**Background**
Switch cabinets feed large motors and sub-distribution boards through size 2 knife-blade (NH) fuse links. Panel builders need an open single-pole fuse base for one link. It is screwed upright to the mounting plate, usually three side by side. A skilled person pushes the link in and pulls it out with an insulated handle, with the load off. We make low-voltage switchgear parts and expect to sell 60,000 a year.

**Goals**
- Carry 400 A continuously at 690 V AC, in cabinet air up to 40 °C, with links that lose up to 45 W and break 120 kA.
- Release the link at a straight pull of 150 to 400 N, when new and after years of heat.
- Let the installer tighten each terminal to 32 N m with one spanner.
- Accept a clip-on phase barrier at each flank, fitted from the front without tools. The barrier will be designed to suit the base.
- Cost no more than 8 euros to make.

**Constraints**
- Link: blades 5.8 to 6.2 mm thick and 25 mm high, 150 mm over the blades; its body reaches 15 mm below them. The contacts' inner faces stand 79 to 81 mm apart.
- Terminals: M10, 200 mm apart, for lugs or bars up to 10 mm thick with 10.5 mm holes. Their seats lie 33.5 to 37.5 mm above the panel.
- Panel: two M8 screws, 25 mm apart along the base and 30 mm across it (IEC 60269-2).
- At most 250 mm long, 60 mm wide and 100 mm high.
- From live metal to the panel and its screws: at least 8 mm through air and 14 mm over surfaces.
- Moulding tools open in one straight line, without side actions. Our presses lack the force for coining. Assembly is by hand.

The designer's answer:

**What the base has to withstand**

Three loads set the sizes.
- Grip: the link is held by friction on four blade faces. To keep the pull within 150 to 400 N at any friction from 0.3 to 0.4, each face needs 125 to 250 N.
- Terminal: 32 N m on M10 gives about 32 / (0.2 × 0.010) = 16 kN of clamping force. The whole 32 N m also tries to turn the contact on its support.
- Heat: the link's 45 W reaches the contacts, so the grip and the clamping should lean as little as possible on metal or plastic that relaxes when hot.

**From cable to blade**

1. *One moulded block carries both contacts.* The alternative is a steel rail with an insulator under each contact. With terminal seats at 35 mm, 3 mm copper and a 3 mm rail, 29 mm is left for each insulator, which is enough. But the rail is dead metal that needs earthing, and the 80 mm gap then depends on three parts. One block needs no earth and sets the gap itself.

2. *The block is shorter than the base.* It is 154 mm long, while the contacts span 226 mm. A full-length block would need more compound, and pockets for the terminal bolts' heads. Here the terminals overhang its ends and the heads hang free.

3. *Each contact is one strip from terminal to jaw.* A jaw riveted to a terminal bar would add a joint that heats and ages, and another operation. The strip is hard-rolled copper, 35 × 3 mm: 400 A / 105 mm² = 3.8 A/mm². The narrowest place is beside the round end of the slit between the arms. About 70 mm² remains there, so 5.7 A/mm² over a few millimetres.

4. *The arms twist through a quarter turn.* Left flat, they would grip the blade with their 3 mm edges. Twisted, each offers a jaw 15.5 mm wide. The jaws' roots stand 7 mm apart and clear the blade. The jaws lean in to 5.6 mm as formed, and their tips flare at 25 degrees to lead the blade in. In a fault, the parallel currents in the two arms pull the jaws together.

**Grip that survives heat**

5. *A steel ring backs up the copper.* I estimate 195 N on each face of a 6 mm blade, of which the ring gives 115 N. It presses a little lower than the blade is gripped, so not all of its force reaches the blade. The copper's own 80 N would give only 4 × 80 × 0.3 = 96 N of pull, too little even when new, and it fades with heat. The ring is 3.8 mm spring wire. Its back lies in the contact's bend and its ends sit in the jaws, so it needs no fastener. It is open, so it forms no closed iron loop round the current.

6. *The ring's seats are drilled.* Coining is beyond our presses. A 118 degree drill point sinks a 4 mm cone and leaves about 1.8 mm of the jaw.

**Terminals for one spanner**

7. *A steel bolt is pressed into the copper.* A thread cut in 3 mm of copper has two turns. At 16 kN its shear is at least 16,000 / (π × 10 × 3) = 170 MPa, above the roughly 140 MPa at which this copper yields in shear. The M10 bolt's knurl, with crests at 11 mm, bites into a 10.5 mm hole, so the bolt neither drops back nor turns. Its hexagonal head spreads the load: 16,000 N / 135 mm² = 118 MPa.

8. *The block takes the torque.* Each tongue lies 1.5 mm deep in a bed with 0.1 mm play a side. Over 34 mm of bed the side forces act about 23 mm apart: 32 / 0.023 = 1.4 kN each. The same sides keep the two jaw slots in line. Two long beads stiffen the tongue where it leaves the block.

**Keeping live screws off the panel**

9. *The contacts are screwed down from behind.* Screws from the front would need threaded inserts in the moulding or loose nuts behind it. From behind, two M5 screws thread into the tongue itself, where 1 mm collars raise the thread from 3.75 turns to five. The screws are live, so they sit in wells 25 mm deep, with their heads 19 mm above the panel. At 2.5 N m each clamps with about 2.5 kN. The pull of 200 N per contact puts about 240 N on the nearer one.

10. *The block is glass-filled polyester (BMC).* Glass-filled nylon would creep under the washers, which press with 2,500 N / 55 mm² = 46 MPa next to hot copper. Fired ceramic shrinks too unevenly for a bed with 0.1 mm play unless it is ground, which the 8 euros won't carry.

11. *Both flanks take a barrier.* Each is cut back, with a dovetail slot open to the front, a lead-in ramp and a window for a catch. The pattern repeats when the block is turned half round.

**Making 60,000 a year**

- Block: compression moulded in a two-part tool that parts at the rear face. Every hole, slot and pocket runs along the pull, with at least 1 degree of draft. Coring from behind leaves walls of about 4 mm and roofs of mostly 5 mm over the pockets.
- Contact: blanked with its slit, then bent, twisted and sized in three press strokes. The inside bend radius equals the 3 mm thickness. Collars and beads slope so that the form tool can leave. The screw and bolt holes are made after forming, then the part is tapped, tumbled and silver-plated.
- Ring: bent on a wire bender, tighter than it sits, then zinc-flake coated. Acid plating could make spring wire brittle.
- Terminal bolt: cold headed, knurled, thread rolled, hardened to class 8.8 and zinc plated.
- Bought: M5 × 16 screws with captive washers; M10 nuts, plain washers and spring washers.

**Putting it together**

1. Spread each ring with a tool and let its ends snap into the jaws' seats.
2. Press a bolt into each tongue from behind.
3. Lay both contacts in their beds, lined up on a dummy blade.
4. Drive the four M5 screws from behind to 2.5 N m.
5. Add plain washer, spring washer and nut, finger tight.
6. Pull a gauge link to check the force.

**Check against the brief**

- 400 A, 690 V, 45 W links, 40 °C air: to be tested for temperature rise.
- 120 kA links: to be tested.
- Pull when new: estimated at 4 × 195 × 0.3 to 0.4 = 234 to 312 N on a 6 mm blade; to be tested, also at 5.8 and 6.2 mm. There the estimates are 4 × 148 × 0.3 = 178 N and 4 × 242 × 0.4 = 387 N, the latter too near 400 N to count as met until the gaps below are settled.
- Pull after years of heat: missed in the worst case. If the copper relaxes fully, the ring alone gives 4 × 115 × 0.3 = 138 N at the lower friction on a 6 mm blade, and about 4 × 108 × 0.3 = 130 N on a 5.8 mm one, under the 150 N asked. Before release, more of the grip must come from the ring: at least 150 / (4 × 0.3) = 125 N on each face, also on a 5.8 mm blade, with the pull when new still under 400 N on a 6.2 mm blade. A tighter ring alone won't do. If it gives 125 N on a 5.8 mm blade, it gives about 125 + 0.4 × 11 / 0.3 = 140 N on a 6.2 mm one. There the copper, formed to 5.6 mm, adds about 80 × 0.6 / 0.4 = 120 N, and the pull reaches 4 × 260 × 0.4 = 416 N. So the ring's wire and free gap have to be worked out together with the jaws' formed gap, and the wire's stress checked with the ring spread for fitting. The model still has the ring that gives 115 N.
- 32 N m with one spanner: bolt and copper stresses allow it, with 16,000 N / 58 mm² = 276 MPa in the bolt against a yield of 640 MPa, and 118 MPa on the copper against about 250 MPa; the knurl's hold and the bed's sides are to be tested.
- Phase barrier: seats provided on both flanks; the catch is to be tested with the first barrier.
- Contact gap: met as drawn, 80 mm, give or take 0.5 mm for the screws' play in their holes. Of the 79 to 81 mm allowed, that leaves 0.5 mm either way for moulding and forming, whose tolerances have yet to be set.
- Link: met. The arms' gap closes to 2.5 mm at 53 mm above the panel, so its body stays above 53 − 15 = 38 mm, over the block's 33.5 mm. Its blades end 75 mm from the middle, short of the terminal nuts at 91 mm.
- Terminals: met, 200 mm apart with seats at 35 mm (33.5 to 37.5 mm asked). With a 10 mm bar the bolt still stands 4.4 mm past the nut.
- Panel holes: met, 25 × 30 mm, 10.5 mm wide for M8.
- Size: met, 226 × 49 × 87 mm, within 250 × 60 × 100 mm.
- Clearance and creepage: met, about 19 mm each at the lowest live screw heads, against 8 and 14 mm. The panel's screws lie farther from live metal.
- Tooling limits: met, with no side actions and no coining.
- Cost of 8 euros: not costed. Material, tooling share, plating, bought parts and assembly time have to be added up before release.

I accept three trade-offs. The 3 mm copper brings the base to about 555 g. The beads' grooves take some contact area from under the lug. The ring's force changes by about 11 N for each 0.3 mm of its free gap, so that gap has to be gauged.

design.py (build123d, millimetres) builds the pieces and their assembly, and ends with product, the parts list, where each made piece names the folder of its shop programs. Its other words: joins: how the copies of a body hold; order: each copy with the way it comes from, and how far; stands: false if it is held, hung or bolted down; mounted: what a wall, door or bench holds; yearly: how many are made in a year; spec: the ratings, loads, sizes and flows of such a product.

FILE: design.py
"""Single-pole NH2 fuse base, 400 A, 690 V AC."""
from math import cos, radians, sin, tan

from build123d import *


# Pieces are built lying on the panel: x across, y along the pole, z out from the panel.
LENGTH, HEIGHT = 226, 87
TERMINAL_PITCH, CONTACT_GAP = 200, 80  # NH2 base, IEC 60269-2

# Body
BODY_L, BODY_W, BODY_H = 154, 49, 33.5
FLOOR_L, FLOOR_H, FLOOR_R = 84, 22, 5
DRAFT, CORNER_R, EDGE_R = 1, 2, 1
MOUNT_X, MOUNT_Y, MOUNT_D = 15, 12.5, 10.5  # two M8 panel screws, IEC 60269-2
LEDGE_H, RECESS_R, RECESS_DRAFT, RECESS_FILLET = 12, 10.5, 2, 2
FLANK_X = 18.5  # the flank is cut back to here, for a phase barrier
DOVETAIL_Y, DOVETAIL_MOUTH, DOVETAIL_ROOT, DOVETAIL_XS = 18, 31, 36, (20.5, 22.5)
RAMP_W, RAMP_DEPTH, RAMP_ANGLE = 26, 1.5, 6.5
WINDOW_W, WINDOW_H = 6.5, 5
BED_H, BED_PLAY = 32, 0.1  # each tongue lies in a bed, whose sides take the terminal's torque
RELIEF_DEPTH, PLAY = 2, 0.5  # room for the contacts' beads in the pedestals' edges
WALL, ROOF, POCKET_R = 4, 5, 2  # rear coring
WELL_D, WELL_DEPTH, SCREW_HOLE = 12.5, 25, 5.5  # deep wells for the live screw heads

# Contact: y from its inner face, z from its underside
T, TONGUE_W, BEND_R = 3, 35, 3
TONGUE_L = (LENGTH - CONTACT_GAP) / 2
BOLT_Y, BOLT_HOLE = (TERMINAL_PITCH - CONTACT_GAP) / 2, 10.5  # M10 stud for a cable lug
SCREW_YS = (11, 27)
SCREW_PLACES = [(0, CONTACT_GAP / 2 + y) for y in SCREW_YS]  # on the body
COLLAR_D, COLLAR_H, COLLAR_SLOPE = 5.4, 1, 24  # collars give the M5 threads five turns; they slope to leave the form tool
BEAD_X, BEAD_Y, BEAD_L, BEAD_W = 11.8, 50, 34, 6  # two beads stiffen the tongue and flank the bolt's head
BEAD_DEPTH, BEAD_SIDE, BEAD_R = 1.4, 1.4, 1
BEAD_SPREAD = 0.6  # the ridge behind is this much wider all round than its groove, so that the flanks stay 2.5 thick
BEAD_RAMP = 3.5  # the outer end runs out gently, to leave the form tool
BEAD_PLACES = [(-BEAD_X, BEAD_Y), (BEAD_X, BEAD_Y)]
NOTCH_Y, NOTCH_W, NOTCH_DEPTH, NOTCH_R = 20, 6, 2.5, 1.5
SLIT, KEYHOLE_D, KEYHOLE_Z = 2.5, 7.5, 9.5
KEYHOLE_TILT, KEYHOLE_TAPER = 6, 20  # the keyhole widens through the strip, to leave the form tool
JAW_W, JAW_TOP = 15.5, HEIGHT - BED_H
ROOT_Z, ROOT_GAP = 26, 7  # the stiff roots clear the 6 mm blade of an NH2 link
# Each jaw presses the blade with 195 N; 115 N of that is the ring's, and stays when the hot copper relaxes.
GRIP_Z, JAW_GAP = 38.5, 5.6  # the jaws are drawn as formed; the ring closes them to 4.9 at rest
FLARE, FLARE_Z, FLARE_R, TIP_R, TIP_X = 25, 49.5, 3, 2.5, 7.5
SLANT = 25  # the jaw's root rises toward the terminal at this angle
# Each arm twists a quarter turn from the bend to its jaw; the blade lands on the twists, its top level with the jaws' tips.
ARM_ROWS = [  # height, twist, gap between the arms, width, section at the outer edge, where the strip crosses it aslant
    (BEND_R + T, 0, SLIT, (TONGUE_W - SLIT) / 2, T),
    (10, 12, SLIT, 14.5, 4.7),
    (15, 42, SLIT, 12.5, 5.2),
    (21, 75, SLIT, 13, 4),
    (ROOT_Z, 90, ROOT_GAP, JAW_W, T),
]
LEAN_ROWS = [ARM_ROWS[-1], (GRIP_Z, 90, JAW_GAP, JAW_W, T)]

# Spring ring, along its centre line: its back lies in the contact's bend behind a screw's tip, its ends press the jaws together
WIRE_D, RING_BACK, RING_CORNER_R, RING_LEG_R, RING_LEG_ANGLE, RING_END = 3.8, 22.5, 8.5, 28, 45, 7.6
RING_LEAN, RING_CHAMFER = 6, 0.6  # each end bears on both flanks of its seat with its chamfer
RING_NEST = BEND_R + T - (BEND_R - WIRE_D / 2) * sin(radians(45))  # the back's middle, in y and z
RING_PLACE = Pos(0, RING_NEST, RING_NEST) * Rot(-RING_LEAN, 0, 0)
SEAT_D, SEAT_ANGLE, SEAT_ROOM = 4, 118, 0.4  # a seat is sunk with a drill's point, not coined, and leaves 1.8 of the jaw
SEAT_H = SEAT_D / 2 / tan(radians(SEAT_ANGLE / 2))

# Terminal bolt, M10 x 30, class 8.8: z from its head's underside
BOLT_D, BOLT_PITCH, BOLT_L, BOLT_CHAMFER, BOLT_HEAD_H = 10, 1.5, 30, 1.2, 6.4
HEX_AF, HEX_REACH, HEX_CHAMFER = 16, 9.4, 0.8
NECK_D, NECK_L = BOLT_HOLE + 0.1, T - 0.2  # a straight knurl, its crests at 11, is pressed into the tongue: the bolt neither turns nor drops back
BLANK_D, THREAD_Z = BOLT_D - 0.65 * BOLT_PITCH, NECK_L + 2 * BOLT_PITCH  # the thread is rolled on this blank, up to here
BOLT_NECK = [(BLANK_D / 2, -NECK_L - BOLT_PITCH), (NECK_D / 2, -NECK_L), (NECK_D / 2, 0)]
BOLT_TIP = [(0, 0.5 - BOLT_L), (1.5, 0.5 - BOLT_L), (3, -BOLT_L), (BOLT_D / 2 - BOLT_CHAMFER, -BOLT_L)]  # cupped

# Bought parts
NUT_H = 8.4
WASHER_10, SPRING_WASHER_10 = (10.5, 20, 2), (10.2, 18.1, 2.2)  # bore, outside, thickness
SCREW_D, SCREW_PITCH, SCREW_L, SCREW_HEAD_D, SCREW_HEAD_H = 5, 0.8, 16, 9.5, 3.7  # tightened to 2.5 N m
SCREW_WASHER, SCREW_SPRING_WASHER = (10, 1), (9.2, 1.2)  # outside, thickness; captive
SCREW_GRIP = SCREW_WASHER[1] + SCREW_SPRING_WASHER[1]

UP, DOWN = (Align.CENTER, Align.CENTER, Align.MIN), (Align.CENTER, Align.CENTER, Align.MAX)


def drafted(sketch, z, height, angle):
    """The sketch laid at z and extruded; its walls lean in by angle as they rise."""
    with BuildPart() as prism:
        extrude(Pos(0, 0, z) * sketch, height, dir=(0, 0, 1))
        draft(prism.faces().sort_by(Axis.Z)[1:-1], Plane.XY.offset(z), angle)
    return prism.part


def cored_hole(diameter):
    """A core pin, with that diameter at its tip."""
    return Solid.make_cone(diameter / 2, diameter / 2 + FLOOR_H * tan(radians(DRAFT)), FLOOR_H)


def recess_outline(radius):
    with BuildSketch() as outline:
        SlotCenterPoint((-MOUNT_X - BODY_W / 2, MOUNT_Y), (-MOUNT_X, MOUNT_Y), 2 * radius)
    return outline.sketch


def barrier_seat():
    """What is cut from a flank: a step, a dovetail below it and a lead-in ramp."""
    with BuildSketch() as step:
        Polygon((FLANK_X, -MOUNT_Y), (BODY_W, -MOUNT_Y), (BODY_W, FLOOR_L / 2), (FLANK_X, FLOOR_L / 2), align=None)
    with BuildSketch() as dovetail:
        half = list(zip((FLANK_X, *DOVETAIL_XS, BODY_W), (DOVETAIL_ROOT, DOVETAIL_ROOT, DOVETAIL_MOUTH, DOVETAIL_MOUTH)))
        Polygon(*[(x, DOVETAIL_Y - w / 2) for x, w in half], *[(x, DOVETAIL_Y + w / 2) for x, w in half[::-1]], align=None)
    with BuildPart() as seat:
        add(drafted(step.sketch, LEDGE_H, BODY_H, -DRAFT))
        add(drafted(dovetail.sketch, LEDGE_H, -LEDGE_H, -DRAFT))
        with BuildPart():
            with BuildSketch(Plane.XZ.offset(-DOVETAIL_Y)):
                top = FLANK_X - RAMP_DEPTH
                foot = top + (FLOOR_H - WINDOW_H) * tan(radians(RAMP_ANGLE))
                Polygon((foot, WINDOW_H), (foot, FLOOR_H), (top, FLOOR_H), align=None)
            ramp = extrude(amount=RAMP_W / 2, both=True)
            draft(ramp.faces().filter_by(Axis.Y), Plane.XY.offset(FLOOR_H), -DRAFT)
    return seat.part


def body_outside():
    """The body without its rear coring."""
    recess = drafted(recess_outline(RECESS_R), LEDGE_H, BODY_H, -RECESS_DRAFT)
    recess = recess.fillet(RECESS_FILLET, recess.edges().group_by(Axis.Z)[0])
    seat, mount_hole, screw_hole = barrier_seat(), cored_hole(MOUNT_D), cored_hole(SCREW_HOLE)
    with BuildSketch() as bed_outline:
        Rectangle(TONGUE_W + 2 * BED_PLAY, LENGTH)
    with BuildSketch() as ridge_outline:
        RectangleRounded(BEAD_W + 2 * (BEAD_SPREAD + PLAY), BEAD_L + 2 * (BEAD_SPREAD + PLAY), EDGE_R)
    bed, relief = drafted(bed_outline.sketch, BED_H, T, -DRAFT), drafted(ridge_outline.sketch, BED_H - RELIEF_DEPTH, T, -DRAFT)
    with BuildPart() as body:
        with BuildSketch():
            RectangleRounded(BODY_W, BODY_L, CORNER_R)
        extrude(amount=BODY_H, taper=DRAFT)
        with BuildSketch(Plane.YZ) as trough:
            half = [(FLOOR_L / 2 + (z - LEDGE_H) * tan(radians(DRAFT)), z) for z in (FLOOR_H, BODY_H)]
            Polygon(*half, *[(-y, z) for y, z in half[::-1]], align=None)
            fillet(trough.vertices().group_by(Axis.Y)[0], FLOOR_R)
        extrude(amount=BODY_W, both=True, mode=Mode.SUBTRACT)
        with PolarLocations(0, 2):
            add(recess, mode=Mode.SUBTRACT)
        rim = body.edges().filter_by_position(Axis.Z, FLOOR_H - 0.01, FLOOR_H + 0.01)
        fillet(body.edges().group_by(Axis.Z)[-1] + (rim - rim.filter_by(Axis.X)), EDGE_R)
        add(bed, mode=Mode.SUBTRACT)
        with PolarLocations(0, 2):
            add(seat, mode=Mode.SUBTRACT)
            with Locations((0, CONTACT_GAP / 2)), Locations(*BEAD_PLACES):
                add(relief, mode=Mode.SUBTRACT)
            with Locations((0, 0, WELL_DEPTH)), Locations(*SCREW_PLACES):
                add(screw_hole, mode=Mode.SUBTRACT)
            with Locations((-MOUNT_X, MOUNT_Y)):
                add(mount_hole, mode=Mode.SUBTRACT)
    return body.part


def rear_cores():
    """What is cored out of one half from behind: pockets, screw wells and the barrier's catch window."""
    inner_x, inner_y = BODY_W / 2 - WALL, FLOOR_L / 2 - WALL
    with BuildSketch() as middle:
        Polygon((-inner_x, WALL / 2), (FLANK_X - WALL, WALL / 2), (FLANK_X - WALL, inner_y), (-inner_x, inner_y), align=None)
        add(recess_outline(RECESS_R + WALL), mode=Mode.SUBTRACT)
        fillet(middle.vertices(), POCKET_R)
    pocket_w = inner_x - WELL_D / 2 - WALL
    with BuildSketch() as side:
        RectangleRounded(pocket_w, (BODY_L - FLOOR_L) / 2 - 2 * WALL, POCKET_R)
    with BuildSketch() as window:
        Rectangle(2 * WALL, WINDOW_W)
    with BuildSketch() as well:
        Circle(WELL_D / 2)
    middle_core, side_core = drafted(middle.sketch, 0, FLOOR_H - ROOF, DRAFT), drafted(side.sketch, 0, BED_H - ROOF, DRAFT)
    window_core, well_core = drafted(window.sketch, 0, WINDOW_H, DRAFT), drafted(well.sketch, 0, WELL_DEPTH, DRAFT)
    with BuildPart() as cores:
        add(middle_core)
        with Locations((0, (BODY_L + FLOOR_L) / 4)), GridLocations(2 * inner_x - pocket_w, 0, 2, 1):
            add(side_core)
        with Locations((FLANK_X - WALL / 2, DOVETAIL_Y)):
            add(window_core)
        with Locations(*SCREW_PLACES):
            add(well_core)
    return cores.part


def make_body():
    outside, cores = body_outside(), rear_cores()
    with BuildPart() as body:
        add(outside)
        with PolarLocations(0, 2):
            add(cores, mode=Mode.SUBTRACT)
    return body.part


def slanted(z):
    """A plane through the contact's inner face at height z, parallel to the jaws' roots."""
    return Plane(Location((0, 0, z), (SLANT, 0, 0)))


def arm_corners(twist, gap, width, edge):
    """An arm's section in its slanted plane: the outer face from the slit outward, then the inner face back."""
    c, s = cos(radians(twist)), sin(radians(twist))
    return [Vector(gap / 2 + a * c + (T - b) * s, (a * s + b * c) / cos(radians(SLANT))) for a, b in ((0, 0), (width, T - edge), (width, T), (0, T))]


def arm_section(z, twist, *sizes):
    a, b, c, d = arm_corners(twist, *sizes)
    # In the twist both edges are trimmed from the front and the side, not square to the strip
    rim, slit = ((b.X, c.Y), (d.X, a.Y)) if 0 < twist < 90 else ((b + c) / 2, (d + a) / 2)
    return slanted(z) * Face(Wire.make_polygon([a, b, rim, c, d, slit]))


def jaw_profile():
    with BuildSketch() as profile:
        with BuildLine():
            flat = Line(((JAW_GAP + T) / 2, 0), ((JAW_GAP + T) / 2, FLARE_Z))
            knee = JernArc(flat @ 1, flat % 1, FLARE_R + T / 2, -FLARE)
            PolarLine(knee @ 1, 2 * (JAW_TOP - FLARE_Z), direction=knee % 1)
        trace(line_width=T)
    return profile.sketch


def ring_seat():
    """The apex of the right-hand seat, just behind the chamfer of the ring's end."""
    path = ring_path()
    way = path % 1
    point = path @ 1 - way * RING_CHAMFER / 2 + Vector(-way.Z, 0, way.X) * (WIRE_D - RING_CHAMFER) / 2
    return (RING_PLACE * Pos(point)).position - (SEAT_ROOM, 0, 0)


def arm():
    """The right-hand arm with its jaw."""
    profile, seat = jaw_profile(), ring_seat()
    with BuildPart() as one:
        extrude(Plane.XZ * profile, JAW_W, dir=(0, 1, 0))
        with BuildSketch(Plane.YZ) as side:
            Polygon((0, GRIP_Z), (JAW_W, GRIP_Z + JAW_W * tan(radians(SLANT))), (JAW_W, JAW_TOP), (0, JAW_TOP), align=None)
            fillet(side.vertices().group_by(Axis.Y)[-1], TIP_R)
        extrude(amount=TIP_X, mode=Mode.INTERSECT)
        for rows in (LEAN_ROWS, ARM_ROWS):
            loft([arm_section(*row) for row in rows], ruled=rows is LEAN_ROWS)
        with Locations(Plane(seat, z_dir=(1, 0, 0))):
            Cone(0, SEAT_D, 2 * SEAT_H, align=UP, mode=Mode.SUBTRACT)
    return one.part


def bead(z, spread):
    """A bead with rounded edges, sunk from the face at height z, on a sliver of what lies above that face."""
    length, width = BEAD_L + 2 * spread, BEAD_W + 2 * spread
    with BuildPart() as trough:
        with BuildSketch(Plane.XY.offset(z)):
            SlotOverall(length, width, rotation=90)
        with BuildSketch(Plane.XY.offset(z - BEAD_DEPTH)):
            with Locations((0, (BEAD_SIDE - BEAD_RAMP) / 2)):
                SlotOverall(length - BEAD_SIDE - BEAD_RAMP, width - 2 * BEAD_SIDE, rotation=90)
        loft(ruled=True)
        rims = trough.edges().filter_by(Plane.XY)
        with Locations((0, 0, z)):
            Box(width + 2 * BEAD_R, length + 2 * BEAD_R, BEAD_R, align=UP)
        fillet([edge for edge in trough.edges() if any((edge @ 0.5 - rim @ 0.5).length < 0.01 for rim in rims)], BEAD_R)
    return trough.part


def collars():
    with BuildPart() as cones:
        with Locations(*[(0, y, T) for y in SCREW_YS]):
            Cone(COLLAR_D / 2 + COLLAR_H / tan(radians(COLLAR_SLOPE)), COLLAR_D / 2, COLLAR_H, align=UP)
    return cones.part


def keyhole():
    """The slit's round end."""
    with BuildPart() as pin:
        with Locations(Location((0, 0, KEYHOLE_Z), (KEYHOLE_TILT - 90, 0, 0))), Locations((0, 0, T)):
            Cone(*[KEYHOLE_D / 2 + y * tan(radians(KEYHOLE_TAPER)) for y in (-T / 2, 2.5 * T)], 3 * T)
    return pin.part


def make_contact():
    right, ridge, groove, bosses, hole = arm(), bead(0, BEAD_SPREAD), bead(T, 0), collars(), keyhole()
    with BuildPart() as contact:
        with BuildSketch(Plane.YZ):
            with BuildLine():
                FilletPolyline((TONGUE_L, T / 2), (T / 2, T / 2), (T / 2, 2 * (BEND_R + T)), radius=BEND_R + T / 2)
            trace(line_width=T)
        extrude(amount=TONGUE_W / 2, both=True)
        with Locations(slanted(ARM_ROWS[0][0])):
            Box(TONGUE_W, TONGUE_W, TONGUE_W, align=UP, mode=Mode.SUBTRACT)
        add([right, right.mirror(Plane.YZ), bosses])
        add(hole, mode=Mode.SUBTRACT)
        with Locations(*BEAD_PLACES):
            add(ridge)
            add(groove, mode=Mode.SUBTRACT)
        with BuildSketch():
            with Locations((0, BOLT_Y)):
                Circle(BOLT_HOLE / 2)
            with Locations(*[(0, y) for y in SCREW_YS]):
                Circle(SCREW_D / 2)
        extrude(amount=T + COLLAR_H, mode=Mode.SUBTRACT)
        with BuildSketch(Location((TONGUE_W / 2, NOTCH_Y, T / 2), (SLANT, 0, 0))):  # the notch is trimmed at the tool's slant
            RectangleRounded(2 * NOTCH_DEPTH, NOTCH_W, NOTCH_R)
        extrude(amount=2 * T, both=True, mode=Mode.SUBTRACT)
    return contact.part


def ring_path():
    """Half of the ring's centre line, from the middle of its back to its end."""
    with BuildLine(Plane.XZ) as path:
        back = Line((0, 0), (RING_BACK / 2, 0))
        corner = JernArc(back @ 1, back % 1, RING_CORNER_R, 90)
        leg = JernArc(corner @ 1, corner % 1, RING_LEG_R, RING_LEG_ANGLE)
        PolarLine(leg @ 1, RING_END, direction=leg % 1)
    return path.wire()


def make_spring_ring():
    path = ring_path()
    with BuildPart() as ring:
        with BuildSketch(Plane.YZ):
            Circle(WIRE_D / 2)
        sweep(path=path)
        chamfer(ring.faces().filter_by(GeomType.PLANE).sort_by(Axis.Z)[-1].edges(), RING_CHAMFER)
        mirror(about=Plane.YZ)
    return ring.part


def hexagon(height, chamfered):
    """A hexagon of the M10 spanner size, with its top face chamfered, or both."""
    with BuildPart() as prism:
        with BuildSketch():
            RegularPolygon(HEX_AF / 2, 6, major_radius=False)
        extrude(amount=height)
        with BuildSketch(Plane.XZ):
            foot = [(HEX_AF / 2, 0), (HEX_REACH, HEX_CHAMFER)] if chamfered == "both" else [(HEX_REACH, 0)]
            Polygon((0, 0), *foot, (HEX_REACH, height - HEX_CHAMFER), (HEX_AF / 2, height), (0, height), align=None)
        revolve(axis=Axis.Z, mode=Mode.INTERSECT)
    return prism.part


def make_terminal_bolt():
    head = hexagon(BOLT_HEAD_H, "top")
    with BuildPart() as bolt:
        with BuildSketch(Plane.XZ):
            Polygon(*BOLT_TIP, (BOLT_D / 2, BOLT_CHAMFER - BOLT_L), (BOLT_D / 2, -THREAD_Z), (BLANK_D / 2, -THREAD_Z), *BOLT_NECK, (0, 0), align=None)
        revolve(axis=Axis.Z)
        add(head)
    return bolt.part


def make_nut():
    blank = hexagon(NUT_H, "both")
    with BuildPart() as nut:
        add(blank)
        Hole(BOLT_D / 2)
    return nut.part


def make_fixing_screw():
    """A pan head screw on its two captive washers, which bear on z = 0."""
    with BuildPart() as screw:
        with Locations((0, 0, SCREW_GRIP)):
            Cylinder(SCREW_HEAD_D / 2, SCREW_HEAD_H, align=UP)
            Cylinder(SCREW_D / 2, SCREW_L, align=DOWN)
        fillet(screw.edges().sort_by(Axis.Z)[-1], 2)
        chamfer(screw.edges().sort_by(Axis.Z)[0], 0.6)
        Cylinder(SCREW_SPRING_WASHER[0] / 2, SCREW_GRIP, align=UP)
        Cylinder(SCREW_WASHER[0] / 2, SCREW_WASHER[1], align=UP)
        with Locations((0, 0, SCREW_GRIP + SCREW_HEAD_H)), PolarLocations(0, 2, angular_range=180):
            Box(4.8, 1, 2, align=DOWN, mode=Mode.SUBTRACT)  # cross recess
    return screw.part


def make_washer(bore, outside, thickness):
    with BuildPart() as washer:
        Cylinder(outside / 2, thickness, align=UP)
        Hole(bore / 2)
    return washer.part


def make_spring_washer(bore, outside, thickness):
    """A split washer, pressed flat."""
    ring = make_washer(bore, outside, thickness)
    with BuildPart() as washer:
        add(ring)
        with Locations(Location((outside / 2, 0, thickness / 2), (30, 0, 0))):
            Box(outside / 2 + 1, 0.5, 4 * thickness, mode=Mode.SUBTRACT)
    return washer.part


if __name__ == "__main__":
    panel = Location((0, 0, LENGTH / 2), (90, 0, 0))  # the base hangs upright, its back on y = 0
    ends = [panel * Rot(0, 0, turn) * Pos(0, CONTACT_GAP / 2, BED_H) for turn in (0, 180)]
    terminals = [end * Pos(0, BOLT_Y, 0) for end in ends]
    contact, ring, bolt, nut, screw = make_contact(), make_spring_ring(), make_terminal_bolt(), make_nut(), make_fixing_screw()
    washer, spring_washer = make_washer(*WASHER_10), make_spring_washer(*SPRING_WASHER_10)
    nut_z = T + WASHER_10[2] + SPRING_WASHER_10[2]
    assembly = Compound(children=[
        panel * make_body(),  # Body-1
        *[end * contact for end in ends],  # Contact
        *[end * RING_PLACE * ring for end in ends],  # Spring ring
        *[end * Pos(0, y, WELL_DEPTH - BED_H) * Rot(180, 0, 0) * screw for end in ends for y in SCREW_YS],  # Fixing screw
        *[at * Rot(180, 0, 90) * bolt for at in terminals],  # Terminal bolt
        *[at * Pos(0, 0, T) * washer for at in terminals],  # Terminal washer
        *[at * Pos(0, 0, T + WASHER_10[2]) * spring_washer for at in terminals],  # Terminal spring washer
        *[at * Pos(0, 0, nut_z) * Rot(0, 0, turn) * nut for at, turn in zip(terminals, (30, 0))],  # Terminal nut
    ])

FRONT, REAR = [0, -1, 0], [0, 1, 0]
YELLOW_ZINC = "#c2a85a zinc steel"


def copies(name, count):
    return [f"{name}-{k + 1}" for k in range(count)]


product = {
    "name": "Single-pole NH2 fuse base, 400 A, 690 V",
    "yearly": 60000,
    "pieces": {
        "Body": {"folder": "body", "material": "BMC", "finish": "#b9bdac plastic"},
        "Contact": {"folder": "contact", "material": "copper ETP", "finish": "#dcc9bb silver",  # hard-rolled strip, R290
                    "threads": [{"male": False, "d": SCREW_D, "pitch": SCREW_PITCH, "from": [0, y, 0], "to": [0, y, T + COLLAR_H]} for y in SCREW_YS]},
        "Spring ring": {"folder": "spring_ring", "material": "spring steel", "finish": "#8b8b92 zinc steel"},  # zinc flake, whose cure also relieves the wire
        "Fixing screw": {"bought": "pan head screw M5 x 16, cross recess, with captive spring washer and plain washer, JIS B 1188, class 8.8",
                         "material": "zinc steel", "finish": YELLOW_ZINC, "grams": 4.6,
                         "threads": [{"male": True, "d": SCREW_D, "pitch": SCREW_PITCH, "from": [0, 0, 0], "to": [0, 0, SCREW_GRIP - SCREW_L]}]},
        "Terminal bolt": {"folder": "terminal_bolt", "material": "bolt steel 23MnB4", "finish": YELLOW_ZINC},
        "Terminal washer": {"bought": "ISO7089 M10", "finish": YELLOW_ZINC},
        "Terminal spring washer": {"bought": "spring lock washer M10, DIN 127 B, 10.2 x 18.1 x 2.2", "material": "zinc steel", "finish": "zinc steel", "grams": 2.6},
        "Terminal nut": {"bought": "ISO4032 M10", "finish": YELLOW_ZINC},
    },
    "joins": [[f"{name}-{k}", f"Contact-{k}", how] for name, how in (("Spring ring", "snap"), ("Terminal bolt", "press")) for k in (1, 2)],
    "order": [
        *[{"group": f"clip {k}", "steps": [
            {"put": [f"Contact-{k}"]},
            {"put": [f"Spring ring-{k}"], "path": [[0, -COLLAR_H, way * COLLAR_H], [0, 0, way * TONGUE_L]]},  # held spread by a tool
            {"put": [f"Terminal bolt-{k}"], "from": REAR, "travel": 40},
        ]} for k, way in ((1, 1), (2, -1))],
        {"put": ["Body-1"]},
        *[{"put": [f"@clip {k}"], "from": FRONT, "travel": 20} for k in (1, 2)],
        {"put": copies("Fixing screw", 4), "from": REAR, "travel": 45},
        *[{"put": copies(name, 2), "from": FRONT, "travel": 35} for name in ("Terminal washer", "Terminal spring washer", "Terminal nut")],
    ],
    "stands": False,
    "mounted": ["Body-1"],
    "spec": {
        # ka and watts_lost are those of the link that the base takes; the base itself loses about 8 W
        "volts": 690, "amps": 400, "hz": 50, "ka": 120, "watts_lost": 45, "ip": 0, "size": [BODY_W, HEIGHT, LENGTH], "grams": 555,
        # the link is pulled out with up to 400 N
        "loads": [{"on": f"Contact-{k}", "newtons": 200, "way": FRONT, "at": [(JAW_GAP + T) / 2, -BED_H - FLARE_Z, (LENGTH + way * (CONTACT_GAP + JAW_W)) / 2]}
                  for k, way in ((1, 1), (2, -1))],
        "mates": [["Body-1", "NH2 base"], ["Terminal bolt-1", "stud M10"], ["Terminal bolt-2", "stud M10"]],
    },
}
